We make crane attachments for forestry and roadside contractors, sold through dealers. Contractors who thin young stands for energy wood ask for an accumulating felling head for a timber crane.

1. Fell single stems up to 240 mm across in 1.5 s or less, among soil, snow and stones. On level ground the stump may be no higher than 120 mm.
2. Keep felled stems upright while the next one is fetched and felled. Hold stems from 50 mm upwards. The gathering mouth must open to at least 800 mm.
3. Carry one tree or bunch of 300 kg, hold it upright, lay it over by at least 80° and turn it half a turn either way.
4. If current or oil pressure fails, nothing that is held may fall.
5. Mass: 420 kg at most, with everything that hangs from the crane pin.
6. At stump level the body may be 700 mm wide at most, to pass between standing trees. From crane pin to lowest point, upright: 1,300 mm at most.
7. It hangs on a 35 mm pin across the boom, between two crane eyes 104 mm apart, and must swing freely by at least 50° each way, both fore and aft and sideways.
8. Supply: 3/4 inch pressure and return lines with 180 to 210 bar and 80 to 150 l/min, without a load signal line; two further crane lines for turning the load; 24 V through a 7.5 A fuse, with on/off buttons.
9. The operator must be able to change the cutting edges in the forest with hand tools.
10. We plan 80 a year.

Our shop has lathes, machining centres, a press brake, saws, laser and flame cutting, welding bays and a paint line. Regular suppliers cover castings, forgings, gears, heat treatment, grinding, plating, rubber and plastic mouldings, springs, hydraulics and electrics.

**Design reasoning**

## What the tree asks of the head

Three cases size the structure.

- **Cut:** a 240 mm stem against the throat has its middle 170 mm from a pivot just behind it.
- **Hold upright:** 300 kg stands 315 mm ahead of the tilt axis, so 300 × 9.81 × 0.315 = 927 Nm. The head's own overhang brings this to about 1,080 Nm, and friction adds some 130.
- **Hang:** 365 kg of head and 300 kg of wood pull 6.5 kN on the crane pin.

The lowest supply, 180 bar, decides whether the tilt can carry the load. The highest, 210 bar with peaks of 230, decides strength.

## Cutting near stones, gathering above

| Choice | Alternative | Why it loses |
|---|---|---|
| Two scissor knives | Chain saw | The chain runs among soil and stones, and needs a motor, a feed and chain oil |
| | One knife against an anvil | It must cross all 240 mm alone, and its thrust goes into the frame. Two knives largely balance each other |
| A cylinder for each knife | One cylinder across both levers | At the same 90 mm bore it needs twice the 134 mm stroke. With 198 mm of dead length it is 734 mm long when extended, wider than the 700 mm allowed |
| Gathering arms on the tilt bracket | Gathering arms on the tilting frame | Some 30 kg of arms and plates, about 130 mm ahead of the axis, would add 40 Nm to what the tilt must right, and the frame would have to rise past the bracket's shelf to carry them as high |
| One grapple cylinder and a timing link | Two cylinders | The arms would close unequally, and need two more hoses |

From below, the order is: knives in a low box, grapple, valve block behind it, tilt bracket with the gathering arms, rotator and swing link. The price is that the gathering arms do not tilt. They hand the bunch to the grapple before it is laid down.

## Knives in a 176 mm box

A 90 mm piston pushes 6,362 mm² × 21 MPa = 134 kN. Its lever is 147 mm with the knives open and 93 mm shut, which gives 19.7 and 12.4 kNm. At the end of the cut a 240 mm stem still meets 12.4 / 0.17 = 73 kN from each edge, or 62 kN at 180 bar.

Each arm is 40 mm wear plate with its own eye. A 12 mm blade with a 30° edge lies in a milled seat on five M12 screws tapped into the arm, so no nut stands in the cut. Behind the blade the arm carries on as a 25° wedge. The middle bronze washer sits in two shallow recesses and sets a 1 mm gap between the blades.

Both arms turn on one 55 mm pin. The cylinder pin's sleeve carries 134 kN on 35 × 39 mm, or 98 MPa. Greased tempered steel bears some 50 MPa as it swings, so the four sleeves in the knives are case hardened and ground. The main sleeve sees about 184 kN on 55 × 55.8 mm, or 60 MPa.

## Grapple arms that nest

The near arm is 96 mm tall over its plates. The far arm has 116 mm between its plates, so the near one passes inside with 10 mm above and below. One 63 mm cylinder lies across the rear levers and gives 65 kN. The two pins run from the box deck to the top deck.

## Righting the tree with one slim cylinder

The tilt cylinder stands outside one bracket leg, clear of the valve block. Upright, its lever is 44 mm. A 50 mm bore gives 35.3 kN × 44.3 mm = 1.57 kNm at 180 bar. A 45 mm bore would give 1.27 kNm and fail with a 300 kg bunch whose middle lies more than 20 mm further forward. Cushions slow the piston before both ends, and two rubber buffers take the upright stop.

| Axis | Needs | Has |
|---|---|---|
| Knives | set by the wood, to be tested | 12.4 to 19.7 kNm each |
| Grapple | 4.9 kN an arm to hold 300 kg at a friction of 0.3 | 3.8 kNm for both arms wide open, 9.0 at its best; that is 10 kN at the far tip (9.0 / 2 / 0.44) |
| Tilt, upright | 1.21 kNm | 1.57 kNm at 180 bar, 1.83 at 210 |
| Gathering arms | to carry the kept stems alone while the grapple is open | 1.4 to 2.1 kNm for both; nearly shut about 5 kN an arm (1.8 / 2 / 0.173), or 4.4 at 180 bar, which holds some 270 kg at a friction of 0.3 |
| Rotator | 6.5 kN hanging | 45 kN, 1.2 kNm |

The gathering arms end in sprung fingers. These fold as the arms draw out from behind a new stem, then close round the bunch.

## Pieces for 80 heads a year

This volume pays for no casting patterns or dies. Most plates are laser cut, most round parts turned, and welding joins them.

| Pieces | Material | Process |
|---|---|---|
| Decks, side plates, walls, cylinder lugs, bracket, gathering arms | S355 | laser cut, side plates bent, welded |
| Bottom plate, grapple plates, fingers, timing plates | wear steel 450 HB | laser cut, welded |
| Knife arms | wear steel 450 HB | flame cut, milled |
| Blades | wear steel 450 HB | laser cut, drilled, milled, ground |
| Bosses and most pivot tubes | S355 | turned, bored after welding |
| Grapple tubes | 42CrMo4 | turned, bored after welding |
| Pins | 42CrMo4 | turned, induction hardened and ground |
| Knife sleeves, tilt sleeves, tilt journals | 16MnCr5 | turned, case hardened, ground |
| Other sleeves | 42CrMo4 | turned |
| Thrust washers | phosphor bronze | laser cut |
| Manifold | S355 | drilled, milled, zinc plated |
| Cover, hatches | S235 | laser cut, cover back folded |

Welding moves bores. Arms, links and the knife box are therefore bored after welding. The whole frame and the bracket are too tall for our mill, so their decks and legs are bored loose and welded on mandrels. Shims take up what remains.

Cylinders, rotator, valves, hose fittings, buffers and fasteners are bought.

## Oil and current without a signal line

One steel manifold carries five 24 V spool valves and a relief valve set to 230 bar. Inserts pass up to 49 l/min to each knife and to the grapple, and 10 l/min to tilt and gathering arms. Five valves draw 5 × 1.25 = 6.25 A, under the 7.5 A fuse.

Grapple and gathering cylinders have pilot-operated check valves, and the tilt cylinder has counterbalance valves. Their spools vent the pilots in the centre, so a loss of current shuts them.

Supply hoses and control cable are clamped to an ear of the box deck, which takes their pull. The knife hoses pass through windows in the box deck to their cylinders. Tilt and gathering hoses climb one side to the bracket in a spiral guard.

## Building it, and changing a blade

1. Weld the box and bore its knife bosses and cylinder lugs. Add the upper frame. Weld the other assemblies, then paint.
2. Press in the sleeves and screw on the blades.
3. Slide in the grapple arms and pin them from below.
4. Slide in the knife cylinders, then the knives, and pin them from below.
5. Lower the finished bracket over the frame and fit the tilt bolts.
6. Fit valve block, cover, tilt cylinder, rotator, link and hoses.

With one knife shut and the other open, the shut knife's five blade screws lie in the open throat, within reach of a hexagon key.

## Against the brief

- **240 mm stem:** it fits between the open knives, which reach 248 mm from the throat. Force in hard or frozen wood: to be tested. Work among soil, snow and stones isn't shown either: the edges' life, and whether packed snow stops the knives in their box, need a trial before release.
- **Cut in 1.5 s:** to be tested on a 240 mm stem. Running free, both cylinders take 1.7 litres: 1.04 s at 98 l/min, 1.28 s at 80. The throttle inserts pass less oil as the load rises: 1.5 s takes 34 l/min a knife, which costs (34 / 49)² × 210 = 101 bar at its insert and leaves some 79 of 180 bar for the wood. If the wood asks more, the inserts must be larger.
- **Stump of 120 mm:** met, 98 mm from the lowest boss to the shear plane.
- **Stems from 50 mm:** missed in part. The shut pockets are 37 and 38 mm, small enough for a 50 mm stem. The gathering arms' hold on wet or frozen bark is to be tested. At 180 bar they would let a 300 kg bunch slip, so their cylinder needs at least a 40 mm bore in place of 32: 4.4 × (40 / 32)² = 6.9 kN an arm, against 4.9. The bark test decides whether that is enough, and the thicker tube needs room in the bracket: as the arms open, the link between them passes 1 mm above the 40 mm tube of the 32 mm bore, so cylinder, link and lugs have to be laid out anew.
- **Mouth of 800 mm:** met at the grapple, about 900 mm between its tips. The gathering arms above it open to only some 380 mm between their fingers. The buyer has yet to say whether the 800 mm applies there too; if so, those arms must be laid out anew.
- **300 kg upright:** missed in part. At 180 bar the tilt carries a 240 mm tree with 30% to spare, or a 300 kg bunch whose middle lies some 100 mm further forward. The link swings freely, so a tree whose weight acts above the crane pin tips unless it is steadied; the same goes for stems kept while the next is fetched. The tilt will not right a tall tree that leans. Both link pins need brakes that hold without oil or current while wood stands in the head, and otherwise let it swing. Their torque, and what tilt, rotator and boom must bear, have to be worked out for the tallest tree and its lean; they cost mass and fuse current.
- **Lay over 80°, half a turn:** met, 92° and 180° either way.
- **Nothing falls:** provided for by the holding valves; leakage to be tested. Standing wood also needs the link brakes.
- **420 kg:** met at the design mass of 365 kg, to be weighed. Link brakes and a larger gathering cylinder may add 55 kg at most.
- **700 mm wide, 1,300 mm high:** met, 614 and 1,158 mm.
- **Crane pin and swing:** met, 35 mm and 60° each way; over its collars the link is 100 + 2 × 1.8 = 103.6 mm wide, for eyes 104 mm apart. The hose slack, and the swing with the brakes off, are to be tried.
- **Supply:** met without the link brakes, within the pressure, flow and fuse given. How the brakes are switched is to be settled: one more coil of 1.25 A would take the fuse's full 7.5 A.
- **Blades in the forest:** met, five screws each.
- **80 a year:** met with cutting, turning and welding, without dedicated tooling.

Weak spots to watch are the sleeve in the bracket leg beside the tilt cylinder, which sees some 80 MPa as 300 kg is righted and 80 × 1.83 / 1.21 = 121 MPa at the cylinder's full push at 210 bar, the cylinder's stud on the frame, which that push bends with 41.2 kN × 50 mm = 2.06 kNm, or some 250 MPa at its weld, the uneven pressure in the knife sleeves, since each edge works to one side of its cylinder's plane, and the grapple hoses, which touch the edge of their arch when the arms are fully shut. That arch is edged with rubber, like the windows in the box deck; on bare steel a hose may chafe through and burst. The sleeves in both legs are case hardened and ground like those in the knives, since tempered steel bears only some 50 MPa as it swings. Still open before release are the fatigue life of the stud's weld, which every righted tree loads, and the highest pressure at the knife sleeves' ends; if either sum fails, the stud must be thicker or the sleeves longer. A stem that bears on one grapple arm alone also gets the other arm's torque through the timing link, up to 20 kN at the far tip; the arm's plates, pins and welds have to be worked out for that force, and this is to be tested.

The model that follows still has the free link and the 32 mm gathering bore. No head may be released until both are changed.

design.py (build123d, millimetres) builds the pieces and their assembly, and ends with product, the parts list, where each made piece names the folder of its shop programs. Its other words: bodies: what moves as one, the first standing still; joins: how the copies of a body hold; joints: a tree, each at 0 in the pose drawn; stops: copies that meet at the end of a range; loops: pins that close a linkage; springs: their two ends; cables: drawn only; order: each copy with the way it comes from, and how far; show: about six seconds of the product at work; stands: false if it is held, hung or bolted down; mounted: what a wall, door or bench holds; part_of: the larger machine; yearly: how many are made in a year; spec: the ratings, loads, sizes and flows of such a product; drives: what moves each axis; tools: tool points with their payload. Part 1 of 4:

FILE: design.py
"""Accumulating energy wood felling head with scissor knives, grapple, tilt bracket, rotator and swing link."""

import math
from collections import namedtuple

from build123d import *


# Head sizes: origin on the knife pin at the underside, x to the rear, z along the stem, the near side at -y.
# Bracket sizes: origin on the tilt axis, z along the rotator.
# Outlines are corners (x, y, radius); half outlines are mirrored about y = 0.
# Frame, bracket and link are welded from structural plate; quenched plate is for what rubs on wood or ground, for the slim timing link and for the grapple lugs

PLAY = 0.08  # off a pin, in its bore
JIG_PLAY = 0.2  # off a pin's foot, for what the welding jig leaves between its two bores
FIT = 0.04  # off a fitted bolt, in its reamed holes
PRESS = 0.08  # on a sleeve, in its seat
EASE = 0.02  # on a sleeve's bore, which closes by up to 0.07 as it is pressed in
PIN_PRESS = 0.04  # on a pin's ground seat, in its lug
FLOAT = 0.2  # end play at a shoulder
SHIM = 1  # two at each pivot: thinner or thicker ones are picked to take up what welding leaves
CLEAR = 1  # under the head of a pin that is clamped at its other end
WELD_GAP = 0.4  # on a cut hole that takes a welded part
LEAD = 0.5  # lead-in of a bore
EDGE_BREAK = 0.3  # for hands and paint: milled on the long plates, tumbled on the short ones; drawn square
SIDES = (-1, 1)

# ---- frame
FLOOR_T, BOX_H, DECK_T, WALL_T, FRAME_T, PLATE_T = 15, 176, 15, 15, 12, 10
CEILING = BOX_H - DECK_T
MID_DECK_Z, TOP_DECK_Z = 318, 449
TOP_Z = TOP_DECK_Z + FRAME_T
THROAT = [(-50, 70, 50), (-186, 258, 35), (-150, 307, 30)]
SIDE_Y = 131  # inner face of the side plates
SIDE_OUT = SIDE_Y + FRAME_T
SIDE_X, LEG_X0, LEG_X1 = 112, 176, 257  # side plate's front edge; where its leg crosses the box deck
TAB_X0, TAB_X1, TAB_OUT = 200, 232, 9
FLOOR_HALF = [*THROAT, (-3, 307, 10), (78, 195, 55), (240, 195, 80), (430, 100, 25)]
DECK_HALF = [*THROAT, (-3, 307, 10), (106, 153, 50), (LEG_X0 - 1, 147, 2), (LEG_X0 - 1, SIDE_Y, 0), (TAB_X0 + 1, SIDE_Y, 0), (TAB_X0 + 1, SIDE_Y + TAB_OUT, 0),
             (TAB_X1 - 1, SIDE_Y + TAB_OUT, 0), (TAB_X1 - 1, SIDE_Y, 0), (320, SIDE_Y, 100), (426, 104, 12)]
UPPER_HALF = [(-50, 55, 40), (-158, 195, 70), (-128, 305, 80), (-8, 309, 25), (54, 194, 30), (84, 177, 6), (84, SIDE_OUT, 2), (SIDE_X, SIDE_OUT, 0), (SIDE_X, SIDE_Y, 0), (128, SIDE_Y, 3)]
UPPER_HOLE, UPPER_HOLE_D = (30, 148), 40
CLAMP_HOLES, CLAMP_HOLE_D = [(-65, -170), (-65, 170), (75, -55), (75, 55)], 9  # hold the deck while it is bored
FLARE, FLARE_Z, FLARE_R = 17, 174, 36  # the leg spreads round the knife cylinder
FOOT_STOCK = 0.4  # ground off the leg's heel, which leaves a land for its weld
FLARE_L = (FLARE_Z - FLOOR_T + FOOT_STOCK) / math.cos(math.radians(FLARE)) - (FLARE_R + FRAME_T) * math.tan(math.radians(FLARE))
SIDE_UPPER = [(LEG_X0, FLARE_Z, 0), (LEG_X0, BOX_H, 0), (SIDE_X, BOX_H, 0), (SIDE_X, TOP_Z, 0), (86, TOP_Z, 0), (86, 484, 8), (140, 484, 15), (205, 296, 80), (216, 193, 12), (LEG_X1, 186, 8), (LEG_X1, FLARE_Z, 0)]
SIDE_LEG = [(LEG_X0, 0, 0), (LEG_X0, -3, 0), (196, -18, 18), (196, -FLARE_L, 0), (238, -FLARE_L, 0), (238, -42, 30), (LEG_X1, -12, 10), (LEG_X1, 0, 0)]
SLOT_UP, SLOT_DOWN = 4, 5  # the tab's slot runs through the bend
WALL_X0, WALL_X1, WALL_Y = -132, -9, 290
REAR_X, REAR_T, REAR_W = 400, 20, 192
SPINE_X, SPINE_T = 326, 12  # ties the cylinder lugs to floor and deck
GUARD_FROM, GUARD_TO, GUARD_H, GUARD_T, GUARD_NOTCH = (-118, WALL_Y), (-40, 75), 40, 20, (40, 176, 27)  # chip guards
REST_X, REST_W, REST_T = -48, 96, 12
COLUMN, COLUMN_WALL, PAD_W, PAD_H, PAD_PITCH = 60, 8, 42, 112, 62
BULKHEAD_X, BULKHEAD_T, ARCH = 116, 12, (-114, 32, 106)
RIB_Y = 12
HATCH_Y, HATCH_W, HATCH_H, HATCH_PITCH, WINDOW = 76, 88, 112, 96, (68, 72)
ACCESS_D, GRAPPLE_ACCESS_D = 42, 52
HOSE_WINDOW = [(338, -100, 12), (392, -92, 12), (392, -12, 12), (338, -12, 12)]
MIDDLE_WINDOW = [(182, -6, 14), (256, -6, 14), (256, 48, 14), (182, 48, 14)]  # for the far knife's hoses
DECK_EAR = [(262, 110, 0), (340, 110, 0), (380, 190, 20), (380, 240, 10), (262, 240, 10)]  # carries the hose clamp
HOSE_CLAMP_AT, HOSE_CLAMP_SIZE, HOSE_CLAMP_PITCH, HOSE_CLAMP_LID = (321, 215), (115, 45, 89), 90, 10  # DIN 3015-2, group 6
DOUBLER = [(128, BOX_H, 0), (217, BOX_H, 0), (205, 292, 15), (128, 292, 0)]  # behind the tilt cylinder's stud
BUFFER_AT, BUFFER_D, BUFFER_H, BUFFER_STUD = (62, 82), 50, 50, 28

# ---- knives: the near one's outlines are given shut; the far one is the same, turned over
SHEAR_Z, BLADE_GAP = BOX_H / 2, 1
KNIFE_OPEN, KNIFE_R = 60, 298  # they reach 248 mm from the throat
KNIFE_PIN_D, KNIFE_HEAD_D, KNIFE_HEAD_T, KNIFE_THREAD = 55, 64, 8, (45, 1.5, 16.5)
BOSS_D, BOSS_OUT, BOSS_IN, BOSS_LIP, HUB_D, HUB_BORE, EYE_R, THRUST_T = 82, 10, 12, 5, 90, 63, 48, 2
KNIFE_PIN_Z = KNIFE_HEAD_T + 1 - BOSS_OUT
HUB_L, HUB_PLAY = 56.8, 0.1  # the play is at each thrust washer; the middle one sets the gap between the blades
WASHER_RECESS = (THRUST_T + HUB_PLAY - BLADE_GAP) / 2
ARM_T, BLADE_T, EDGE_ANGLE, EDGE_LAND = 40, 12, 30, 0.3
EDGE_AT, EDGE_R, TOE_R, BOLT_R = (-100, 284), 280, 302, 334  # the hooked edge, the arm's front and the screws, about one centre
WEDGE_ANGLE, TOE_LAND, WEDGE_END, WEDGE_FILLET = 25, 1, ((-56, -10), (-86, -80)), 10  # the arm carries the blade's bevel on, and stays thick at its eye
BOLT_FIRST, BOLT_STEP, BOLTS = 4, 6.5, 5  # degrees about the edge's centre
SEAT_AT, SEAT_R = (-192, 72), 156
EAR, EAR_R, EAR_PIN_D = (-100, -108), 36, 35
EAR_HEAD_D, EAR_HEAD_T = 40, 5  # a keeper on lug or fork stands against a flat of the pin's head
KNIFE_BACK = [(-310, 80, 0), (-279, -95, 80), (-195, -148, 100), (-62, -143, EAR_R), (-65, -73, 8), (0, -60, 60), (36, -31, 0), (0, 0, 0)]
ANCHOR, LUG_T, LUG_GAP = (361, 42), 20, 42
KNIFE_Z = SHEAR_Z - BLADE_GAP / 2 - ARM_T / 2  # middle of the near arm and of its cylinder
NIPPLE_RECESS, GREASE_WAY, GREASE_OUT, EAR_RECESS = (24, 14), (11.8, 108), (55, 108), (18, 11)
SPANNER_PITCH, SPANNER_HOLE = 44, 6  # a face spanner holds the knife pin against its nut

# ---- grapple
GRAPPLE_AT, GRAPPLE_PIN_D, GRAPPLE_Z = (-7, 242), 35, 246
GRAPPLE_OPEN, GRAPPLE_SHUT = 62, 46  # shut, the arms leave a pocket of 37 mm at the stem rest
NEAR_GAP, FAR_GAP, LINK_GAP, LINK_T, LUG_SPAN = 76, 116, 98, 8, 42  # between each pair of plates
TUBE_D, TUBE_BORE, TUBE_L, COLLAR_T = 50, 40, 136, 1.8
TUBE_FLAT, TUBE_FLAT_L = 22.2, 36  # from the axis: room for the cylinder when the arms are shut
NEAR_LEVER, NEAR_LEAN, FAR_LEVER, FAR_LEAN, LINK_LEAN = 86, 2, 55, 6, 29
LEVER_PIN_D, LEVER_SEAT = 30, 36
NEAR_ARM = [(112, -274, 31), (-70, -304, 400), (-262, -240, 220), (-343, -104, 8), (-310, -76, 0), (-40, -190, 0), (112, -205, 31)]
FAR_ARM = [(29, 286, 36), (-110, 310, 300), (-306, 240, 220), (-412, 66, 8), (-378, 42, 6), (-190, 156, 300), (-62, 166, 40), (29, 204, 36)]
JAW_AT, JAW_R, WEB_IN, WEB_T, WEB_ANGLE = (-55, 170), 366, 6, 6, 38  # the near arm's hollow and its web
TIP_L, TIP_NOTCH = 60, 10
NEAR_TIP, FAR_TIP = ((-305, -162), (-335, -111)), ((-375, 119), (-406, 68))  # outer faces of the tip plates
TIMING_LINK = [(-27, 27, 26), (130, 17, 600), (315, -2, 300), (498, 36, 29), (498, -30, 29), (405, -30, 200), (300, -48, 400), (-27, -27, 26)]
TIMING_CLAMP_HOLES = [(70, -6), (425, -6)]  # hold the plate while it is bored
SPACER_D, CAP_D, CAP_T, PIN_BOLT_HOLE = 48, 50, 10, 18.5

# ---- tilt
TILT_AT, TILT_H = (145, 0, 313), 382  # in the head; above the floor
TILT, TILT_RANGE = 14, 92
LEG_Y, LEG_T = 146, 15
ROOF_Z, ROOF_T, SHELF_Z = 355, 20, 224
ROOF_TOP = ROOF_Z + ROOF_T
ROOF_NOTCH = (-84, 52)
LEG = [(-27, -30, 28), (-45, 160, 120), (-36, 212, 60), (-36, 300, 110), (ROOF_NOTCH[0], ROOF_Z, 0), (ROOF_NOTCH[0], ROOF_TOP, 3), (54, ROOF_TOP, 8), (50, 292, 20), (89, 258, 20), (89, 228, 20), (46, 198, 30), (29, 45, 200), (28, -30, 24)]
TILT_LOW, TILT_TOP, TILT_Y = (185, 257), (64, 244), 193  # the cylinder's studs, in the head and in the bracket
JOURNAL_D, JOURNAL_SEAT, TILT_BOLT_D, LEG_NIPPLE, LEG_WAY = 30, 35, 20, 40, 24  # the nipple stands so far up the leg's front edge
SLEEVE_HOLE_AT = 139  # degrees: the sleeve's cross hole lies under the leg's grease way
STUD_D, STUD_BEVEL, FRAME_STUD_D, BRACKET_STUD_D, SMALL_CAP_D, SMALL_CAP_T = 30, 5, 44, 42, 36, 6
TIE_X, TIE_WINDOW, TIE_WINDOW_Y = 27, (150, 48), 35  # the wall that ties the legs together
SHELF_HALF = [(-195, 70, 60), (-236, 176, 22), (-112, 248, 35), (-36, 162, 0), (-36, LEG_Y, 0), (TIE_X + WALL_T + 3, LEG_Y, 3)]
ROOF_HALF = [(-195, 70, 60), (-224, 170, 40), (-178, 224, 40), (-114, 215, 30), (ROOF_NOTCH[0], 162, 0), (ROOF_NOTCH[0], LEG_Y, 0), (ROOF_NOTCH[1], LEG_Y, 0), (93, 42, 40)]
POST_AT, POST_W, POST_T = (-191, -66), 36, 12

# ---- accumulator: the near side's outlines, shut
ACC_AT, ACC_PIN_D, ACC_TUBE_D, ACC_TUBE_BORE = (-165, 173), 25, 42, 30
ACC_LEVER, ACC_LEAN, ACC_LINK_LEAN, ACC_OPEN, SMALL_PIN_D, SLOT_W = 61, 29.5, 63, 78, 20, 36
ACC_T, ACC_LUG_Z, ACC_CYL_Z, ACC_LINK_LUG_Z, ACC_LINK_Z, ACC_LOW_Z, ACC_HIGH_Z = 8, 240, 267.5, 280, 288.5, 299, 345
ACC_LINK_T, LINK_BUSH_D, ROOF_BORE = 10, 23, 16.2
ACC_TUBE_L, ACC_NIPPLE = ACC_HIGH_Z + ACC_T - ACC_LUG_Z, 79
ACC_GAP = ACC_HIGH_Z - ACC_LOW_Z - ACC_T
FINGER_Z = ACC_HIGH_Z - ACC_GAP / 2
FINGER_AT, FINGER_T, FINGER_HUB_D, FINGER_BORE, FINGER_FOLD = (-256, -135), 12, 35, 25, 45
FINGER_OFF = (6, 1.5)  # each finger from the middle of its fork: the near one above, the far one below it and clear of the link pin
WING = ((-228, -230), (-219, -283))  # the face that stops the finger's tail
TAIL_ALONG, TAIL_D, PEG_D, PEG_AT = 41, 25, 14, (-201, -176)
ACC_LOW = [(-66, -196, 36), (-100, -258, 40), (-176, -250, 40), (-204, -192, 40), (-288, -152, 22), (-268, -100, 22), (-176, -94, 20), (-126, -152, 30)]
ACC_HIGH = [(*WING[1], 4), (-196, -268, 10), (-126, -182, 30), (-156, -134, 25), (-272, -102, 22), (-288, -150, 22), (*WING[0], 10)]
# The fingers lie straight across the throat and leave a pocket of 38 mm; their tips are short enough to slip past a new stem
FINGER = [(-211, -292, 14), (-250, -292, 14), (-274, -230, 80), (-287, -125, 100), (-267, -36, 200), (-235, 18, 5), (-221, 13, 5), (-235, -44, 200), (-226, -122, 34), (-236, -215, 120)]
SPRING_WIRE, SPRING_D, SPRING_COILS, SPRING_FREE, SPRING_OFF = 2.2, 19, 32, 105, 10.5
HOOK = (PEG_D + SPRING_WIRE) / 2  # from a peg's axis to the wire of the hook round it

# ---- rotator and swing link
ROTATOR_X, BOLT_CIRCLE, FLANGE_D, FLANGE_T, FLANGE_HOLE = 5, 140, 180, 15, 60
SHAFT_D, ADAPTER_D, ADAPTER_L, CROSS_Z = 69, 100, 56, 418
BODY_D, BODY_Z, BODY_TOP, ROTATOR_LUG = 168, 448, 556, (73, 82)
LINK_PIN_Z, CRANE_PIN_Z = 640, 835
CHEEK_GAP, CHEEK_T, CHEEK_W, LINK_BOSS_L, LINK_WEB_Z, LINK_WEB_H = 75, 12, 88, 100, 690, 105
KEEPER = (40, 12, 6)  # one side stands against a flat of a pin's head, the other three are welded
SWING_HEAD_D, SWING_HEAD_T, SWING_GREASE = 44, 6, 38
BOOM_EYE_D, BOOM_EYE_W = 50, 22
LOOP_D, LOOP_HALF, LOOP_X0, LOOP_X1, LOOP_R = 22, 72, 82, 156, 44
GUARD_SCREW_R = 69
GUARD_HALF = [(-85, 85, 80), (124, 85, 10), (124, 55, 6), (68, 55, 12)]

# ---- the cover, and the valve block that it hides
MANIFOLD_X, MANIFOLD_Y, MANIFOLD_Z = (200, 300), (-118, 124), (276, 371)
VALVE_Z, VALVE_PITCH = 316, 47
STATIONS = {name: (k - 2) * VALVE_PITCH for k, name in enumerate(("accumulator", "tilt", "near knife", "far knife", "grapple"))}
VALVE_PT, VALVE_AB, VALVE_SCREWS, WAY_D = 10.4, 8.75, ((15.5, -21.5), (16.25, 19)), 7.5  # ISO 4401-03 face, from the middle of its four ports
VALVE_H, RISER_D = 50, 7
PORT_A_X, PORT_B_X, GALLERY_X, GALLERY_Z, GALLERY_D, GALLERY_END = 213, 247, 274, (300, 340), 20.5, 87
INLET_X, INLET_P_Y, INLET_T_Y, RELIEF_Y, HOLD_DOWN, VALVE_POST_D = 280, 55, 105, -70.5, (230, 70.5), 28
# The M27 x 2 relief cartridge's cavity, as diameter and depth: O-ring seat, thread, tank chamber, reamed seat of the nose seal, inlet
RELIEF_MOUTH, RELIEF_THREAD, RELIEF_CHAMBER, RELIEF_NOSE, RELIEF_INLET = (29.4, 3), (27, 2, 19), (25, 43), (23, 57), (18, 66)
BOX_AT, BOX_SIZE, BOX_PITCH = (271, 16), (56, 100, 42), 116
COVER_T, COVER_Y, COVER_X0, COVER_X1, COVER_TOP, COVER_CHAMFER, COVER_R = 4, 130, 168, 318, 431, 28, 4
REAR_WINDOW, SIDE_WINDOW = (-96, 26, 278), (312, 268)
CLEAT, CLEAT_Y = 28, (-112, 44)

# ---- bought cylinders with bronze-bushed eyes; the ends of their strokes are the axes' stops. neck: base pin to tube; nose: tube to rod pin when shut
# nipples: where the base eye and the rod eye are greased, in degrees from the rod's way
Ram = namedtuple("Ram", "bore rod tube shut stroke pin eye rod_eye width neck base piston nose nipples")
KNIFE_RAM = Ram(90, 50, 100, 332, 134, EAR_PIN_D, 70, 70, 40, 44, 14, 32, 62, ())  # greased through their pins
GRAPPLE_RAM = Ram(63, 36, 73, 355, 225, LEVER_PIN_D, 70, 54, 40, 36, 10, 24, 30, (180, -90))
TILT_RAM = Ram(50, 20, 60, 202, 100, STUD_D, 48, 54, 24, 25, 6, 18, 29, (-90, 100))
TILT_CUSHION = 9  # so far from each end the piston shuts the port, and the last oil leaves by a fine orifice
ACC_RAM = Ram(32, 20, 40, 254, 153, SMALL_PIN_D, 46, 52, 38, 25, 8, 18, 28, (180, 0))
# Pipe threads to ISO 228: diameter, pitch, length, spanner, ferrule, reach of a hose end
Port = namedtuple("Port", "d pitch deep spanner ferrule reach")
G14, G38, G34 = Port(13.16, 1.337, 9, 17, 15, 35), Port(16.66, 1.337, 10, 22, 21, 45), Port(26.44, 1.814, 12, 32, 31, 66)
G38_DN8 = G38._replace(ferrule=19)
SHORT_DROP, LONG_DROP, RETURN_DROP, PRESSURE_DROP = 22, 48, 42, 76
# Each cylinder's ports: place and way out, along the barrel from its base pin
KNIFE_PORTS = [((105, y, 63), (-1, 0, 0)) for y in (18, -18)]
FAR_KNIFE_PORTS = [((x, 37, 66), (0, -1, 0)) for x in (158, 122)]  # they face the middle of the box
GRAPPLE_PORTS = [((284, -38, z), (-1, 0, 0)) for z in (32, -32)]
TILT_PORTS = [((126, *at), (-1, 0, 0)) for at in ((41, -6), (34, 24))]
ACC_PORTS = [((x, 40, 0), (0, 1, 0)) for x in (118, 148)]

# ---- standard parts
HEXAGON = {12: (18, 10.8, 14.9), 16: (24, 14.8, 19.1), 20: (30, 18, 22.8), 24: (36, 21.5, 27.1)}  # ISO 7040 lock nuts: spanner, hexagon's height, height
WASHER = {12: (13, 24, 2.5), 16: (17, 30, 3), 20: (21, 37, 3), 24: (25, 44, 4)}
LARGE_WASHER = (17, 50, 3)  # ISO 7093, M16
SHIMS = {25: 35, 30: 42, 35: 45, 56: 72}  # DIN 988: bore and outside
PITCH = {5: 0.8, 6: 1, 8: 1.25, 10: 1.5, 12: 1.75, 16: 2, 20: 2.5, 24: 3}
KEY = {5: 4, 6: 4, 8: 5, 10: 6, 12: 8}
# DIN 471: groove, thickness, lug's height, ring's width, plier hole, lug's width, gap
CIRCLIP = {20: (19, 1.2, 4, 2.6, 2, 4, 3.6), 30: (28.6, 1.5, 5, 3.5, 2, 4, 4.2), 35: (33, 1.5, 5.6, 3.9, 2.5, 5, 5)}
CLIP_PLAY, CLIP_END = 0.55, {20: 4.5, 30: 6, 35: 6}  # from the grip to a circlip's groove, and to the pin's end
HEAD_FLATS = {30: 27, 35: 30, 40: 36, 44: 36, 50: 46}  # hold a round head against its lock nut or keeper

LOW = (Align.CENTER, Align.CENTER, Align.MIN)
HIGH = (Align.CENTER, Align.CENTER, Align.MAX)
CORNER = (Align.MIN, Align.MIN, Align.MIN)


def polar(at, r, angle):
    return at[0] + r * math.cos(math.radians(angle)), at[1] + r * math.sin(math.radians(angle))


def bearing(a, b):
    return math.degrees(math.atan2(b[1] - a[1], b[0] - a[0]))


def on_side(at, side):
    return at[0], side * abs(at[1])


def pair(at):
    return [on_side(at, side) for side in SIDES]


ROD_PIN = polar((0, 0), math.hypot(*EAR), bearing((0, 0), EAR) + KNIFE_OPEN)
BLADE_BOLTS = [polar(EDGE_AT, BOLT_R, -90 - BOLT_FIRST - k * BOLT_STEP) for k in range(BOLTS)]
NEAR_PIVOT, FAR_PIVOT = pair(GRAPPLE_AT)
NEAR_PIN, FAR_PIN, LINK_PIN = polar(NEAR_PIVOT, NEAR_LEVER, NEAR_LEAN), polar(FAR_PIVOT, FAR_LEVER, -FAR_LEAN), polar(FAR_PIVOT, NEAR_LEVER, 180 + LINK_LEAN)
ACC_PIVOT = on_side(ACC_AT, -1)
ACC_PIN, ACC_LINK_PIN = polar(ACC_PIVOT, ACC_LEVER, -ACC_LEAN), polar(ACC_PIVOT, ACC_LEVER, 180 - ACC_LINK_LEAN)
TAIL_AT = polar(polar(WING[0], TAIL_ALONG, bearing(*WING)), TAIL_D / 2, bearing(*WING) - 90)
SPRING_L = math.dist(TAIL_AT, PEG_AT) + 2 * HOOK
FLANGE_BOLTS = [polar((0, 0), BOLT_CIRCLE / 2, 30 + 60 * k) for k in range(6)]
GUARD_SCREWS = [polar((0, 0), GUARD_SCREW_R, angle) for angle in (60, 120, 240, 300)]
GUARD_L = math.dist(GUARD_FROM, GUARD_TO)
BAY_H = TOP_DECK_Z - MID_DECK_Z - FRAME_T
BAY_Z = TOP_DECK_Z - BAY_H / 2
STUD_END = TILT_Y + TILT_RAM.width / 2 + 0.5
HOSE_CLAMP_BOLTS = [(HOSE_CLAMP_AT[0] + side * HOSE_CLAMP_PITCH / 2, HOSE_CLAMP_AT[1]) for side in SIDES]
LEG_EDGE = bearing(LEG[0], LEG[1])
LEG_GREASE = Plane((*polar(LEG[0], LEG_NIPPLE, LEG_EDGE), LEG_T / 2), z_dir=(*polar((0, 0), 1, LEG_EDGE + 90), 0))  # on the leg's front edge, z outward
VALVE_HOLES = [(side * y, z) for side in SIDES for y, z in VALVE_SCREWS]


def outline(corners):
    """A face through the corners, each rounded by its radius."""
    with BuildSketch() as face:
        Polygon(*[corner[:2] for corner in corners], align=None)
        for x, y, radius in corners:
            if radius:
                fillet(face.vertices().sort_by_distance((x, y, 0))[0], radius)
    return face.sketch


def symmetric(half):
    return outline([(x, -y, radius) for x, y, radius in reversed(half)] + half)


def lever(length, big, small):
    """A lever's outline along x, round both of its holes."""
    lean = math.degrees(math.acos((big - small) / length))
    a, b = polar((0, 0), big, lean), polar((length, 0), small, lean)
    with BuildSketch() as face:
        with BuildLine():
            Line(a, b)
            ThreePointArc(b, (length + small, 0), (b[0], -b[1]))
            Line((b[0], -b[1]), (a[0], -a[1]))
            ThreePointArc((a[0], -a[1]), (-big, 0), a)
        make_face()
    return face.sketch


def turned(profile):
    """A turned piece from its half section: corners (diameter, z), with a radius where one is rounded."""
    with BuildPart() as piece:
        with BuildSketch(Plane.XZ):
            add(outline([(d / 2, z, sum(radius)) for d, z, *radius in profile]))
        revolve(axis=Axis.Z)
    return piece.part


def pin_bore(d):
    """A through bore with its lead-in: radius, the lead-in's radius, depth and angle."""
    return d / 2, d / 2 + LEAD, None, 90


def bore_of(d, z0, z1, lead=LEAD):
    """The section of a bore with its lead-ins, from z1 down to z0."""
    return [(d + 2 * lead, z1), (d, z1 - lead), (d, z0 + lead), (d + 2 * lead, z0)]


def ring(outer, bore, length, edge=LEAD):
    return turned([(outer - 2 * edge, 0), (outer, edge), (outer, length - edge), (outer - 2 * edge, length), *bore_of(bore, 0, length)])


def wheel_relief(d, ground):
    """The rounded relief for the grinding wheel, from a shoulder at z = 0 to the ground diameter."""
    return [(d - 1.2, 0, 0.5), (d - 1.2, 2, 0.5), (ground, 2)]


def pin_head(d, head, thick):
    """A head below z = 0, and the relief under it."""
    return [(head - 3, -thick), (head, 1.5 - thick), (head, 0), *wheel_relief(d, d - PLAY)]


def clip_end(d, grip):
    groove, thick = CIRCLIP[d][:2]
    near, far, end = grip + CLIP_PLAY, grip + CLIP_PLAY + thick + 0.1, grip + CLIP_END[d]
    return [(d - PLAY, near), (groove, near), (groove, far), (d - PLAY, far), (d - PLAY, end - 1), (d - PLAY - 2, end), (0, end)]


def thread_end(d, shoulder, size, pitch, length, collar):
    """A shoulder, a collar that centres plate or washer, a relief and the thread."""
    root, relief = round(size - 1.4 * pitch, 1), math.ceil(1.5 * pitch)
    return [(d - PLAY, shoulder - 1), (d - PLAY - 2, shoulder), (size, shoulder), (size, shoulder + collar), (root, shoulder + collar), (root, shoulder + collar + relief), (size, shoulder + collar + relief),
            (size, shoulder + length - pitch), (size - 2 * pitch, shoulder + length), (0, shoulder + length)]


def clipped_pin(d, grip, head, thick, seat=0):
    """seat: so far from the head it is tight in its lug, and only the eye turns on it."""
    tight = [(d + PIN_PRESS, 2), (d + PIN_PRESS, seat), (d - PLAY, seat)] if seat else [(d - PLAY, 2)]
    return turned([(0, -thick), *pin_head(d, head, thick)[:-1], *tight, *clip_end(d, grip)])


def nutted_pin(d, shoulder, head, thick, size, lip=0):
    """lip: a plate so thick is clamped between shoulder and nut, which keeps the pin from turning."""
    length, collar = math.ceil(WASHER[size][2] + HEXAGON[size][2] + 1.5 * PITCH[size]), WASHER[size][2] - 1
    with BuildPart() as pin:
        add(turned([(0, -thick), *pin_head(d, head, thick), *thread_end(d, shoulder, size, PITCH[size], lip + length, lip + collar)]))
        with GridLocations(0, HEAD_FLATS[head] + head, 1, 2):
            Box(head, head, thick, align=HIGH, mode=Mode.SUBTRACT)
    return pin.part


def tapped(size, z, depth, way=-1):
    """The section of a blind tapped hole, from its mouth at z to the drill's point."""
    core, drilled = size - PITCH[size], depth + 3 * PITCH[size]
    return [(size, z), (size, z + way * depth), (core, z + way * depth), (core, z + way * drilled), (0, z + way * (drilled + 0.3 * core))]


def collar_sleeve(bore, seat, length, collar, thick=COLLAR_T, ground=False):
    """A sleeve whose collar, below z = 0, is the joint's thrust face."""
    root = wheel_relief(seat, seat + PRESS) if ground else [(seat + PRESS, 0)]
    return turned([(collar, -thick), (collar, 0), *root, (seat + PRESS, length - 1), (seat - 1, length), *bore_of(bore + EASE, -thick, length)])


def greased_sleeve(bore, seat, length, hole):
    """Its cross hole is pressed in under the grease nipple."""
    with BuildPart() as sleeve:
        add(ring(seat + PRESS, bore + EASE, length))
        with Locations(Plane.XZ.offset(seat / 2 + 1) * Pos(0, hole)):
            Hole(1.5, seat / 2)
    return sleeve.part


def grease_way(pin, mouth, out, d):
    """M6 for a nipple at z = mouth, a way along the pin's axis, and a cross hole at z = out."""
    with BuildPart() as greased:
        add(pin)
        add(turned([(0, mouth - 1), (6, mouth - 1), (6, mouth + 8), (5, mouth + 8), (5, out + 3), (0, out + 4.5)]), mode=Mode.SUBTRACT)
        with Locations(Plane.XZ.offset(d / 2) * Pos(0, out)):
            Hole(1.5, d / 2)
    return greased.part


def greased_tube(outer, bore, length, nipple):
    with BuildPart() as tube:
        add(ring(outer, bore, length))
        with Locations(Plane.XZ.offset(outer / 2) * Pos(0, nipple)):
            Hole(3, outer / 2)  # M6 for the grease nipple
    return tube.part


# ======== frame

def make_bottom_plate():
    with BuildPart() as plate:
        with BuildSketch():
            add(symmetric(FLOOR_HALF))
            Circle((BOSS_D + WELD_GAP) / 2, mode=Mode.SUBTRACT)
            with Locations(*pair(ROD_PIN), *pair(ANCHOR)):  # the cylinder pins go in from below
                Circle(ACCESS_D / 2, mode=Mode.SUBTRACT)
            with Locations(*pair(GRAPPLE_AT)):
                Circle(GRAPPLE_ACCESS_D / 2, mode=Mode.SUBTRACT)
        extrude(amount=FLOOR_T)
    return plate.part


def make_box_deck():
    with BuildPart() as deck:
        with BuildSketch():
            add(symmetric(DECK_HALF))
            add(outline(DECK_EAR))
            Circle((BOSS_D + WELD_GAP) / 2, mode=Mode.SUBTRACT)
            add([outline(HOSE_WINDOW), outline(MIDDLE_WINDOW)], mode=Mode.SUBTRACT)
            with Locations(*HOSE_CLAMP_BOLTS):
                Circle(6, mode=Mode.SUBTRACT)  # M12
            with Locations(ANCHOR, on_side(ROD_PIN, 1)):  # for the boring head and the circlip pliers
                Circle(GRAPPLE_ACCESS_D / 2, mode=Mode.SUBTRACT)
            with Locations(*CLAMP_HOLES):
                Circle(CLAMP_HOLE_D / 2, mode=Mode.SUBTRACT)
        extrude(amount=DECK_T)
        with Locations(Pos(Z=DECK_T)), Locations(*pair(GRAPPLE_AT)):
            CounterSinkHole(*pin_bore(GRAPPLE_PIN_D))
    return deck.part


def upper_face():
    with BuildSketch() as face:
        add(symmetric(UPPER_HALF))
        with Locations(*pair(UPPER_HOLE)):
            Circle(UPPER_HOLE_D / 2, mode=Mode.SUBTRACT)
    return face.sketch


def make_upper_deck():
    with BuildPart() as deck:
        extrude(upper_face(), amount=FRAME_T)
        with Locations(*CLAMP_HOLES):
            Hole(CLAMP_HOLE_D / 2)
        with Locations(Pos(Z=FRAME_T)), Locations(*pair(GRAPPLE_AT)):
            CounterSinkHole(*pin_bore(GRAPPLE_PIN_D))
    return deck.part


def make_top_deck():
    with BuildPart() as deck:
        extrude(upper_face(), amount=FRAME_T)
        with Locations(*pair(GRAPPLE_AT)):  # an M16 bolt draws each grapple pin up against it, wherever the two bores below put the pin
            Hole(PIN_BOLT_HOLE / 2)
    return deck.part


def side_faces():
    """The side plate's upper part and its leg, each with its half of the tab's slot."""
    with BuildSketch() as upper:
        add(outline(SIDE_UPPER))
        with Locations(((TAB_X0 + TAB_X1) / 2, FLARE_Z)):
            RectangleRounded(TAB_X1 - TAB_X0, 2 * SLOT_UP, 2, mode=Mode.SUBTRACT)
        with Locations(TILT_LOW):  # on the far side it stays empty
            Circle((STUD_D + WELD_GAP) / 2, mode=Mode.SUBTRACT)
    with BuildSketch() as leg:
        add(outline(SIDE_LEG))
        with Locations(((TAB_X0 + TAB_X1) / 2, 0)):
            RectangleRounded(TAB_X1 - TAB_X0, 2 * SLOT_DOWN, 2, mode=Mode.SUBTRACT)
    return upper.sketch, leg.sketch


def make_near_side_plate():
    upper, leg = side_faces()
    hinge = Axis((0, FLARE_Z, FRAME_T + FLARE_R), (-1, 0, 0))
    with BuildPart() as plate:
        extrude(upper, amount=FRAME_T)
        with BuildSketch(Plane.XZ.offset(-FLARE_Z)):
            for x0, x1 in ((LEG_X0, TAB_X0), (TAB_X1, LEG_X1)):
                with Locations((x0, 0)):
                    Rectangle(x1 - x0, FRAME_T, align=Align.MIN)
        revolve(axis=hinge, revolution_arc=FLARE)
        extrude((Pos(Y=FLARE_Z) * leg).rotate(hinge, FLARE), amount=FRAME_T)
        split(bisect_by=Plane((0, FLOOR_T, 0), z_dir=(0, 1, 0)))
        with Locations((TILT_AT[0], TILT_AT[2], FRAME_T)):
            Hole(TILT_BOLT_D / 2)
    return plate.part


def make_far_side_plate():
    return mirror(make_near_side_plate(), Plane.XY)


def make_stud_doubler():
    with BuildPart() as doubler:
        with BuildSketch():
            add(outline(DOUBLER))
            with Locations(TILT_LOW):
                Circle((STUD_D + WELD_GAP) / 2, mode=Mode.SUBTRACT)
        extrude(amount=FRAME_T)
    return doubler.part


def make_box_wall():
    with BuildPart() as wall:
        Box(WALL_X1 - WALL_X0, CEILING - FLOOR_T, WALL_T, align=CORNER)
    return wall.part


def make_rear_wall():
    with BuildPart() as wall:
        Box(REAR_W, CEILING - FLOOR_T, REAR_T, align=(Align.CENTER, Align.MIN, Align.MIN))
    return wall.part


def make_spine():
    with BuildPart() as spine:
        Box(REAR_X - SPINE_X, CEILING - FLOOR_T, SPINE_T, align=CORNER)
    return spine.part


def make_chip_guard():
    x0, x1, deep = GUARD_NOTCH  # the cylinder's port block passes here
    with BuildPart() as guard:
        extrude(outline([(0, 0, 0), (GUARD_L, 0, 0), (GUARD_L, GUARD_H, 12), (x1, GUARD_H, 3), (x1, GUARD_H - deep, 8), (x0, GUARD_H - deep, 8), (x0, GUARD_H, 3), (0, GUARD_H, 0)]), amount=GUARD_T)
    return guard.part


def make_cylinder_lug():
    foot, half = REAR_X - ANCHOR[0], ANCHOR[1] - SPINE_T / 2
    with BuildPart() as lug:
        extrude(outline([(foot, -half, 0), (foot, half, 0), (-half, half, 20), (-half, -half, 20)]), amount=LUG_T)
        with Locations((0, 0, LUG_T)):
            CounterSinkHole(*pin_bore(EAR_PIN_D))
    return lug.part


def make_lower_boss():
    top, seat = FLOOR_T + BOSS_IN, KNIFE_PIN_Z + CLEAR
    return turned([(BOSS_D - 6, -BOSS_OUT), (BOSS_D, 3 - BOSS_OUT), (BOSS_D, FLOOR_T), (HUB_D, FLOOR_T), (HUB_D, top - 1), (HUB_D - 2, top),
                   *bore_of(KNIFE_PIN_D, seat, top), (KNIFE_HEAD_D + 1, seat), *bore_of(KNIFE_HEAD_D + 1, -BOSS_OUT, seat)[2:]])


def make_upper_boss():
    """The knife nut clamps its lip against the pin's shoulder."""
    lip = DECK_T - BOSS_LIP
    return turned([(HUB_D - 2, -BOSS_IN), (HUB_D, 1 - BOSS_IN), (HUB_D, 0), (BOSS_D, 0), (BOSS_D, DECK_T - 1), (BOSS_D - 2, DECK_T),
                   *bore_of(KNIFE_THREAD[0] + 0.5, lip, DECK_T)[:2], (KNIFE_THREAD[0] + 0.5, lip), (KNIFE_PIN_D, lip), *bore_of(KNIFE_PIN_D, -BOSS_IN, lip)[2:]])


def make_stem_rest():
    with BuildPart() as rest:
        Box(REST_W, MID_DECK_Z - BOX_H, REST_T, align=(Align.CENTER, Align.MIN, Align.MIN))
    return rest.part


def make_column():
    with BuildPart() as column:
        with BuildSketch():
            RectangleRounded(COLUMN, COLUMN, 1.5 * COLUMN_WALL)
            RectangleRounded(COLUMN - 2 * COLUMN_WALL, COLUMN - 2 * COLUMN_WALL, COLUMN_WALL / 2, mode=Mode.SUBTRACT)
        extrude(amount=BAY_H / 2, both=True)
        with BuildSketch(Plane.YZ.offset(-COLUMN / 2)), GridLocations(0, PAD_PITCH, 1, 2):
            Circle(4)  # M8
        extrude(amount=COLUMN_WALL, mode=Mode.SUBTRACT)
    return column.part


def make_wear_pad():
    with BuildPart() as pad:
        with BuildSketch():
            RectangleRounded(PAD_W, PAD_H, 15)
        extrude(amount=PLATE_T)
        with Locations((0, 0, PLATE_T)), GridLocations(0, PAD_PITCH, 1, 2):
            CounterSinkHole(4.5, 8.95, counter_sink_angle=90)
    return pad.part


def make_bulkhead():
    with BuildPart() as wall:
        with BuildSketch():
            Rectangle(2 * SIDE_Y, BAY_H)
            with GridLocations(2 * HATCH_Y, 0, 2, 1):
                RectangleRounded(*WINDOW, 12, mode=Mode.SUBTRACT)
        extrude(amount=BULKHEAD_T)
        with GridLocations(2 * HATCH_Y, HATCH_PITCH, 2, 2):
            Hole(3)  # M6
    return wall.part


def make_lower_bulkhead():
    y0, y1, high = ARCH  # for the grapple's hoses
    with BuildPart() as wall:
        extrude(outline([(-SIDE_Y, 0, 0), (y0, 0, 0), (y0, high, 15), (y1, high, 15), (y1, 0, 0), (SIDE_Y, 0, 0), (SIDE_Y, MID_DECK_Z - BOX_H, 0), (-SIDE_Y, MID_DECK_Z - BOX_H, 0)]), amount=BULKHEAD_T)
    return wall.part


RIB_X = REST_X + PLATE_T + COLUMN


def make_rib():
    with BuildPart() as rib:
        Box(BULKHEAD_X - RIB_X, BAY_H, FRAME_T, align=(Align.MIN, Align.CENTER, Align.MIN))
    return rib.part


def make_hatch():
    with BuildPart() as hatch:
        with BuildSketch():
            RectangleRounded(HATCH_W, HATCH_H, 8)
            with GridLocations(0, HATCH_PITCH, 1, 2):
                Circle(3.3, mode=Mode.SUBTRACT)
        extrude(amount=COVER_T)
    return hatch.part


def make_buffer_pad():
    high = TILT_AT[2] + SHELF_Z - TOP_Z - BUFFER_H
    return turned([(BUFFER_D - 2, 0), (BUFFER_D, 1), (BUFFER_D, high - 1), (BUFFER_D - 2, high), (10, high), (10, 0)])  # M10 through


def make_valve_post():
    high = MANIFOLD_Z[0] - BOX_H
    return turned([(0, 0), (VALVE_POST_D - 2, 0), (VALVE_POST_D, 1), (VALVE_POST_D, high - 1), (VALVE_POST_D - 2, high), *tapped(10, high, 20)])


def make_cleat():
    with BuildPart() as cleat:
        Box(CLEAT, CLEAT, PLATE_T, align=LOW)
        Hole(4)  # M8
    return cleat.part


def stud(spigot, foot, shoulder):
    """A tilt cylinder's stud. Its spigot is welded in from behind the plate; the bevel on its foot takes a full weld in front."""
    end, land = shoulder + TILT_RAM.width + 1, foot - 2 * STUD_BEVEL
    return turned([(0, -spigot), (STUD_D - 2, -spigot), (STUD_D, 1 - spigot), (STUD_D, 0), (land, 0), (foot, STUD_BEVEL), (foot, shoulder - 1), (foot - 2, shoulder),
                   (STUD_D - PLAY, shoulder), (STUD_D - PLAY, end - 1), (STUD_D - PLAY - 2, end), *tapped(8, end, 17)])


def make_frame_stud():
    return stud(2 * FRAME_T - STUD_BEVEL, FRAME_STUD_D, STUD_END - TILT_RAM.width - 1 - SIDE_OUT)


def make_bracket_stud():
    return stud(LEG_T, BRACKET_STUD_D, STUD_END - TILT_RAM.width - 1 - LEG_Y - LEG_T)


def cap(d, thick, size):
    return turned([(d - 1, 0), (d, 0.5), (d, thick - 2), (d - 4, thick), (2.24 * size, thick), (size + 1, thick - (1.24 * size - 1) / 2), (size + 1, 0)])


def make_stud_cap():
    return cap(SMALL_CAP_D, SMALL_CAP_T, 8)


# ======== knives

def knife_arm_face():
    with BuildSketch() as face:
        add(outline(KNIFE_BACK))
        Circle(KNIFE_R, mode=Mode.INTERSECT)
        with Locations(EDGE_AT):
            Circle(TOE_R, mode=Mode.SUBTRACT)
        Circle(EYE_R)
        fillet(face.vertices().sort_by_distance((-EYE_R, 0, 0))[0], 6)
        Circle(HUB_BORE / 2, mode=Mode.SUBTRACT)
    return face.sketch


def wedge_radius(z):
    """The wedge's face at that depth below the arm's outer face, about the edge's centre."""
    return TOE_R + (ARM_T - BLADE_T - TOE_LAND - z) / math.tan(math.radians(WEDGE_ANGLE))


def wedge_cut():
    """What is milled off the arm's outer face."""
    low, high = -ARM_T / 2, ARM_T
    end = Plane((*WEDGE_END[0], 0), z_dir=(*polar((0, 0), 1, bearing(*WEDGE_END) - 90), 0))
    with BuildPart() as cut:
        with Locations((*EDGE_AT, low)):
            Cone(wedge_radius(low), wedge_radius(high), high - low, align=LOW, rotation=(0, 0, 90))
        split(bisect_by=end)
        fillet(cut.edges().filter_by(GeomType.HYPERBOLA).sort_by(Axis.Y)[0], WEDGE_FILLET)
    return cut.part


def make_knife_arm():
    with BuildPart() as arm:
        extrude(knife_arm_face(), amount=ARM_T)
        with Locations((*SEAT_AT, ARM_T)):
            Cylinder(SEAT_R, BLADE_T, align=HIGH, mode=Mode.SUBTRACT)  # the blade's seat
        add(wedge_cut(), mode=Mode.SUBTRACT)
        with Locations(*BLADE_BOLTS):
            Hole(6)  # M12; the screws end below the wedge's face
        with Locations((0, 0, ARM_T)):
            Cylinder(HUB_D / 2 - LEAD, WASHER_RECESS, align=HIGH, mode=Mode.SUBTRACT)  # holds the middle thrust washer
        with Locations((*EAR, ARM_T)):
            CounterSinkHole(*pin_bore(TUBE_BORE))
    return arm.part


def blade_face():
    with BuildSketch() as face:
        with Locations(SEAT_AT):
            Circle(SEAT_R - FLOAT)
        Circle(KNIFE_R, mode=Mode.INTERSECT)
        with Locations(EDGE_AT):
            Circle(EDGE_R, mode=Mode.SUBTRACT)
    return face.sketch


def make_blade():
    rise = BLADE_T - EDGE_LAND
    with BuildPart() as blade:
        extrude(blade_face(), amount=BLADE_T)
        with Locations(EDGE_AT):
            Cone(EDGE_R + rise / math.tan(math.radians(EDGE_ANGLE)), EDGE_R, rise, align=LOW, mode=Mode.SUBTRACT)
        with Locations(Pos(Z=BLADE_T)), Locations(*BLADE_BOLTS):
            CounterSinkHole(6.5, 13.45, counter_sink_angle=90)
    return blade.part


def make_knife_sleeve():
    """Case hardened, and ground in the bore, on the seat and on the thrust face; greased through the knife pin"""
    seat = ARM_T - WASHER_RECESS
    return collar_sleeve(KNIFE_PIN_D, HUB_BORE, seat - FLOAT, HUB_D, HUB_L - seat, ground=True)


def make_ear_sleeve():
    """Case hardened, and ground inside and outside; greased through the cylinder pin"""
    return ring(TUBE_BORE + PRESS, EAR_PIN_D + EASE, ARM_T)


def make_thrust_washer():
    with BuildPart() as thrust:
        Cylinder(HUB_D / 2 - 1, THRUST_T, align=LOW)
        Hole((KNIFE_PIN_D + 0.5) / 2)
    return thrust.part


def make_knife_pin():
    floor = NIPPLE_RECESS[1] - KNIFE_HEAD_T
    way, end = GREASE_WAY[0], GREASE_WAY[1] + 2
    with BuildPart() as pin:
        add(turned([(0, end + 0.3 * way), (way, end), (way, floor + 12), (G14.d, floor + 12), (G14.d, floor), (NIPPLE_RECESS[0], floor), *bore_of(NIPPLE_RECESS[0], -KNIFE_HEAD_T, floor)[2:],
                    *pin_head(KNIFE_PIN_D, KNIFE_HEAD_D, KNIFE_HEAD_T), *thread_end(KNIFE_PIN_D, BOX_H - BOSS_LIP - KNIFE_PIN_Z, *KNIFE_THREAD, BOSS_LIP - 3)]))
        with Locations(*[Plane.XZ.offset(KNIFE_PIN_D / 2) * Pos(0, z - 2) for z in GREASE_OUT]):
            Hole(2, KNIFE_PIN_D / 2)  # to each hub
        with Locations(Plane.XY.offset(-KNIFE_HEAD_T)), GridLocations(SPANNER_PITCH, 0, 2, 1):
            add(turned([(0, 0), (SPANNER_HOLE + 2 * LEAD, 0), (SPANNER_HOLE, LEAD), (SPANNER_HOLE, SPANNER_HOLE), (0, 1.3 * SPANNER_HOLE)]), mode=Mode.SUBTRACT)
    return pin.part


EAR_GRIP = LUG_GAP + 2 * LUG_T
EAR_NIPPLE_Z, EAR_KEEPER_Y = EAR_RECESS[1] - EAR_HEAD_T, HEAD_FLATS[EAR_HEAD_D] / 2 + FLOAT


def make_cylinder_pin():
    with BuildPart() as pin:
        add(grease_way(clipped_pin(EAR_PIN_D, EAR_GRIP, EAR_HEAD_D, EAR_HEAD_T), EAR_NIPPLE_Z, EAR_GRIP / 2, EAR_PIN_D))
        with Locations((0, 0, EAR_NIPPLE_Z)):
            Cylinder(EAR_RECESS[0] / 2, EAR_RECESS[1], align=HIGH, mode=Mode.SUBTRACT)
        with GridLocations(0, HEAD_FLATS[EAR_HEAD_D] + EAR_HEAD_D, 1, 2):
            Box(EAR_HEAD_D, EAR_HEAD_D, EAR_HEAD_T, align=HIGH, mode=Mode.SUBTRACT)
    return pin.part


# ======== grapple

def make_near_arm_plate():
    with BuildPart() as plate:
        with BuildSketch():
            add(outline(NEAR_ARM))
            with Locations(JAW_AT):
                Circle(JAW_R, mode=Mode.SUBTRACT)
            with Locations(NEAR_PIVOT):
                Circle((TUBE_D + WELD_GAP) / 2, mode=Mode.SUBTRACT)
        extrude(amount=PLATE_T)
        with Locations((*NEAR_PIN, PLATE_T)):
            CounterSinkHole(*pin_bore(LEVER_SEAT))
    return plate.part


def make_far_arm_plate():
    with BuildPart() as plate:
        with BuildSketch():
            add(outline(FAR_ARM))
            with Locations(FAR_PIVOT):
                Circle((TUBE_D + WELD_GAP) / 2, mode=Mode.SUBTRACT)
        extrude(amount=PLATE_T)
        with Locations((*LINK_PIN, PLATE_T)):
            CounterSinkHole(*pin_bore(LEVER_PIN_D))
    return plate.part


def make_arm_web():
    outer = JAW_R + WEB_IN + WEB_T
    with BuildPart() as web:
        with BuildSketch(Plane.YZ):
            Rectangle(NEAR_GAP, WEB_T, align=Align.MIN)
        revolve(axis=Axis((0, 0, outer), (0, -1, 0)), revolution_arc=WEB_ANGLE)
    return web.part


def tip_plate(high):
    """Joins an arm's two plates at the tip; its hollow end leaves two claws."""
    with BuildPart() as tip:
        with BuildSketch():
            with BuildLine():
                Polyline((TIP_L, high / 2 - 8), (TIP_L, high / 2), (0, high / 2), (0, -high / 2), (TIP_L, -high / 2), (TIP_L, 8 - high / 2))
                ThreePointArc((TIP_L, 8 - high / 2), (TIP_L - TIP_NOTCH, 0), (TIP_L, high / 2 - 8))
            make_face()
        extrude(amount=PLATE_T)
    return tip.part


def make_near_tip():
    return tip_plate(NEAR_GAP)


def make_far_tip():
    return tip_plate(FAR_GAP)


def make_grapple_tube():
    with BuildPart() as tube:
        add(greased_tube(TUBE_D, TUBE_BORE, TUBE_L, TUBE_L / 2))
        with Locations((0, TUBE_FLAT, TUBE_L / 2)):
            Box(TUBE_D, TUBE_D, TUBE_FLAT_L, align=(Align.CENTER, Align.MIN, Align.CENTER), mode=Mode.SUBTRACT)
    return tube.part


def make_pivot_sleeve():
    return collar_sleeve(GRAPPLE_PIN_D, TUBE_BORE, 35, TUBE_D - 1)


LEVER_BOSS_L = (NEAR_GAP - LUG_SPAN) / 2


def make_lever_boss():
    return greased_tube(TUBE_D, LEVER_SEAT, LEVER_BOSS_L, LEVER_BOSS_L / 2)


def make_lever_sleeve():
    return greased_sleeve(LEVER_PIN_D, LEVER_SEAT, PLATE_T + LEVER_BOSS_L, PLATE_T + LEVER_BOSS_L / 2)


def make_grapple_lug():
    with BuildPart() as lug:
        with BuildSketch():
            add(lever(FAR_LEVER, TUBE_D / 2 + 11, 28))
            Circle((TUBE_D + WELD_GAP) / 2, mode=Mode.SUBTRACT)
        extrude(amount=PLATE_T)
        with Locations((FAR_LEVER, 0, PLATE_T)):
            CounterSinkHole(*pin_bore(LEVER_PIN_D))
    return lug.part

def make_timing_plate():
    with BuildPart() as link:
        with BuildSketch():
            add(outline(TIMING_LINK))
            with Locations(*TIMING_CLAMP_HOLES):
                Circle(CLAMP_HOLE_D / 2, mode=Mode.SUBTRACT)
        extrude(amount=LINK_T)
        for x, d in ((0, LEVER_PIN_D), (math.dist(NEAR_PIN, LINK_PIN), LEVER_SEAT)):
            with Locations((x, 0, LINK_T)):
                CounterSinkHole(*pin_bore(d))
    return link.part


def make_timing_spacer():
    return greased_tube(SPACER_D, LEVER_SEAT, LINK_GAP, LINK_GAP / 2)


def make_grapple_pin():
    d, foot, length = GRAPPLE_PIN_D - PLAY, GRAPPLE_PIN_D - JIG_PLAY, TOP_DECK_Z - CEILING + CLEAR
    return turned([*reversed(tapped(10, 0, 20, 1)), (foot - 2, 0), (foot, 1), (foot, DECK_T + CLEAR), (d, DECK_T + CLEAR), (d, length - 1), (d - 2, length), *tapped(16, length, 30)])


def make_pin_cap():
    return cap(CAP_D, CAP_T, 10)


def make_lever_pin():
    return clipped_pin(LEVER_PIN_D, LINK_GAP + 2 * LINK_T, 40, 5, LINK_T)


def make_rod_pin():
    return clipped_pin(LEVER_PIN_D, LUG_SPAN + 2 * PLATE_T, 36, 5, PLATE_T)


def make_timing_pin():
    """Tight in the lower arm plate; the decks shut it in."""
    d, tight = LEVER_PIN_D - PLAY, LEVER_PIN_D + PIN_PRESS
    return turned([(0, 0), (d - 2, 0), (tight, 1), (tight, PLATE_T), (d, PLATE_T), (d, TUBE_L - 1), (d - 2, TUBE_L), (0, TUBE_L)])


# ======== tilt bracket

def make_bracket_leg():
    with BuildPart() as leg:
        with BuildSketch():
            add(outline(LEG))
            with Locations(TILT_TOP):
                Circle((STUD_D + WELD_GAP) / 2, mode=Mode.SUBTRACT)
        extrude(amount=LEG_T)
        with Locations((0, 0, LEG_T)):
            CounterSinkHole(*pin_bore(JOURNAL_SEAT))
        with Locations(LEG_GREASE):
            CounterBoreHole(2.5, 3, 8, LEG_WAY)  # M6 for the grease nipple
    return leg.part


def make_tilt_sleeve():
    """Case hardened, and ground inside and outside; greased through the leg"""
    return greased_sleeve(JOURNAL_D, JOURNAL_SEAT, LEG_T, LEG_T / 2)


JOURNAL_L = LEG_Y + LEG_T + SHIM + FLOAT - SIDE_OUT


def make_tilt_journal():
    d = JOURNAL_D - PLAY
    return turned([(48, 0), (48, COLLAR_T), (d, COLLAR_T), (d, JOURNAL_L - 0.5), (d - 1, JOURNAL_L), *bore_of(TILT_BOLT_D, 0, JOURNAL_L)])


def make_tilt_bolt():
    """Its ground shank locates the journal on the side plate and takes the shear; it ends short, so that the nut clamps both."""
    return nutted_pin(TILT_BOLT_D + PLAY - FIT, FRAME_T + JOURNAL_L - CLEAR, 30, 8, 16)


def make_bracket_shelf():
    with BuildPart() as shelf:
        with BuildSketch():
            add(symmetric(SHELF_HALF))
            for side in SIDES:  # the cylinder pins' heads run in these slots
                SlotArc(Edge.make_three_point_arc(*[polar(on_side(ACC_AT, side), ACC_LEVER, side * (ACC_LEAN - k * ACC_OPEN / 2)) for k in range(3)]), SLOT_W, mode=Mode.SUBTRACT)
        extrude(amount=FRAME_T)
        with Locations(Pos(Z=FRAME_T)), Locations(*pair(ACC_AT)):
            CounterSinkHole(*pin_bore(ACC_PIN_D))
    return shelf.part


def make_bracket_roof():
    with BuildPart() as roof:
        with BuildSketch():
            add(symmetric(ROOF_HALF))
            with Locations((ROTATOR_X, 0)):
                Circle(FLANGE_HOLE / 2, mode=Mode.SUBTRACT)
                with Locations(*FLANGE_BOLTS):  # six M16 on the rotator flange's 140 mm circle
                    Circle(8.75, mode=Mode.SUBTRACT)
        extrude(amount=ROOF_T)
        with Locations(Pos(Z=ROOF_T)), Locations(*pair(ACC_AT)):
            CounterSinkHole(*pin_bore(ROOF_BORE))
    return roof.part


def make_bracket_post():
    with BuildPart() as post:
        Box(POST_W, ROOF_Z - SHELF_Z - FRAME_T, POST_T, align=(Align.CENTER, Align.MIN, Align.MIN))
    return post.part


def tie_window():
    with BuildSketch() as window, Locations((TIE_WINDOW_Y, ACC_CYL_Z - SHELF_Z - FRAME_T + 8)):
        RectangleRounded(*TIE_WINDOW, 20)
    return window.sketch


def make_bracket_wall():
    high = ROOF_Z - SHELF_Z - FRAME_T
    with BuildPart() as wall:
        with BuildSketch():
            Rectangle(2 * LEG_Y, high, align=(Align.CENTER, Align.MIN))
            add(tie_window(), mode=Mode.SUBTRACT)
        extrude(amount=WALL_T)
    return wall.part


# ======== accumulator

def acc_plate(outlines, pins):
    with BuildPart() as plate:
        with BuildSketch():
            add([outline(corners) for corners in outlines])
            with Locations(ACC_PIVOT):
                Circle((ACC_TUBE_D + WELD_GAP) / 2, mode=Mode.SUBTRACT)
            with Locations(PEG_AT):
                Circle((PEG_D + WELD_GAP) / 2, mode=Mode.SUBTRACT)
        extrude(amount=ACC_T)
        with Locations(Pos(Z=ACC_T)), Locations(*pins):
            CounterSinkHole(*pin_bore(SMALL_PIN_D))
    return plate.part


def make_collector_plate():
    return acc_plate([ACC_LOW], [FINGER_AT, ACC_PIN])


def make_far_collector_plate():
    """The far finger lies low, so this plate has a wing too and stops it there."""
    return acc_plate([ACC_LOW, ACC_HIGH], [FINGER_AT, ACC_PIN, ACC_LINK_PIN])


def make_collector_wing():
    return acc_plate([ACC_HIGH], [FINGER_AT])


def make_collector_lug():
    with BuildPart() as lug:
        with BuildSketch():
            add(lever(ACC_LEVER, ACC_TUBE_D / 2 + 9, 20))
            Circle((ACC_TUBE_D + WELD_GAP) / 2, mode=Mode.SUBTRACT)
        extrude(amount=ACC_T)
        with Locations((ACC_LEVER, 0, ACC_T)):
            CounterSinkHole(*pin_bore(SMALL_PIN_D))
    return lug.part


def make_collector_tube():
    return greased_tube(ACC_TUBE_D, ACC_TUBE_BORE, ACC_TUBE_L, ACC_NIPPLE)


def make_collector_sleeve():
    return collar_sleeve(ACC_PIN_D, ACC_TUBE_BORE, 25, ACC_TUBE_D - 2)


def make_collector_link():
    length = math.dist(ACC_PIN, on_side(ACC_LINK_PIN, 1))
    with BuildPart() as link:
        with BuildSketch():
            SlotCenterPoint((length / 2, 0), (0, 0), 42)
        extrude(amount=ACC_LINK_T)
        with Locations((0, 0, ACC_LINK_T), (length, 0, ACC_LINK_T)):
            CounterSinkHole(*pin_bore(LINK_BUSH_D))
    return link.part


SPACER_Z = ACC_CYL_Z + ACC_RAM.width / 2 + 0.5


def make_link_spacer():
    return ring(35, SMALL_PIN_D + 0.5, ACC_LINK_Z + ACC_LINK_T - SPACER_Z)


def make_spring_peg():
    length = ACC_GAP + 2 * ACC_T
    return turned([(0, 0), (PEG_D - 2, 0), (PEG_D, 1), (PEG_D, length - 1), (PEG_D - 2, length), (0, length)])


def make_finger():
    with BuildPart() as finger:
        with BuildSketch():
            add(outline(FINGER))
            with Locations(FINGER_AT):
                Circle((FINGER_HUB_D + WELD_GAP) / 2, mode=Mode.SUBTRACT)
            with Locations(TAIL_AT):
                Circle((PEG_D + WELD_GAP) / 2, mode=Mode.SUBTRACT)
        extrude(amount=FINGER_T)
    return finger.part


def make_finger_hub():
    return ring(FINGER_HUB_D, FINGER_BORE, ACC_GAP - 1)


def make_finger_sleeve():
    return ring(FINGER_BORE + PRESS, SMALL_PIN_D + EASE, ACC_GAP - 1)


def make_tail_knob():
    return ring(TAIL_D, PEG_D + WELD_GAP, ACC_T + 0.5, 1.5)


def make_finger_spring():
    with BuildPart() as spring:
        Cylinder(SPRING_D / 2, SPRING_L, align=LOW)
        Hole(SPRING_D / 2 - SPRING_WIRE)
        with Locations(*[Plane.XZ * Pos(0, z) for z in (HOOK, SPRING_L - HOOK)]):
            Hole(PEG_D / 2)  # the hooks
    return spring.part
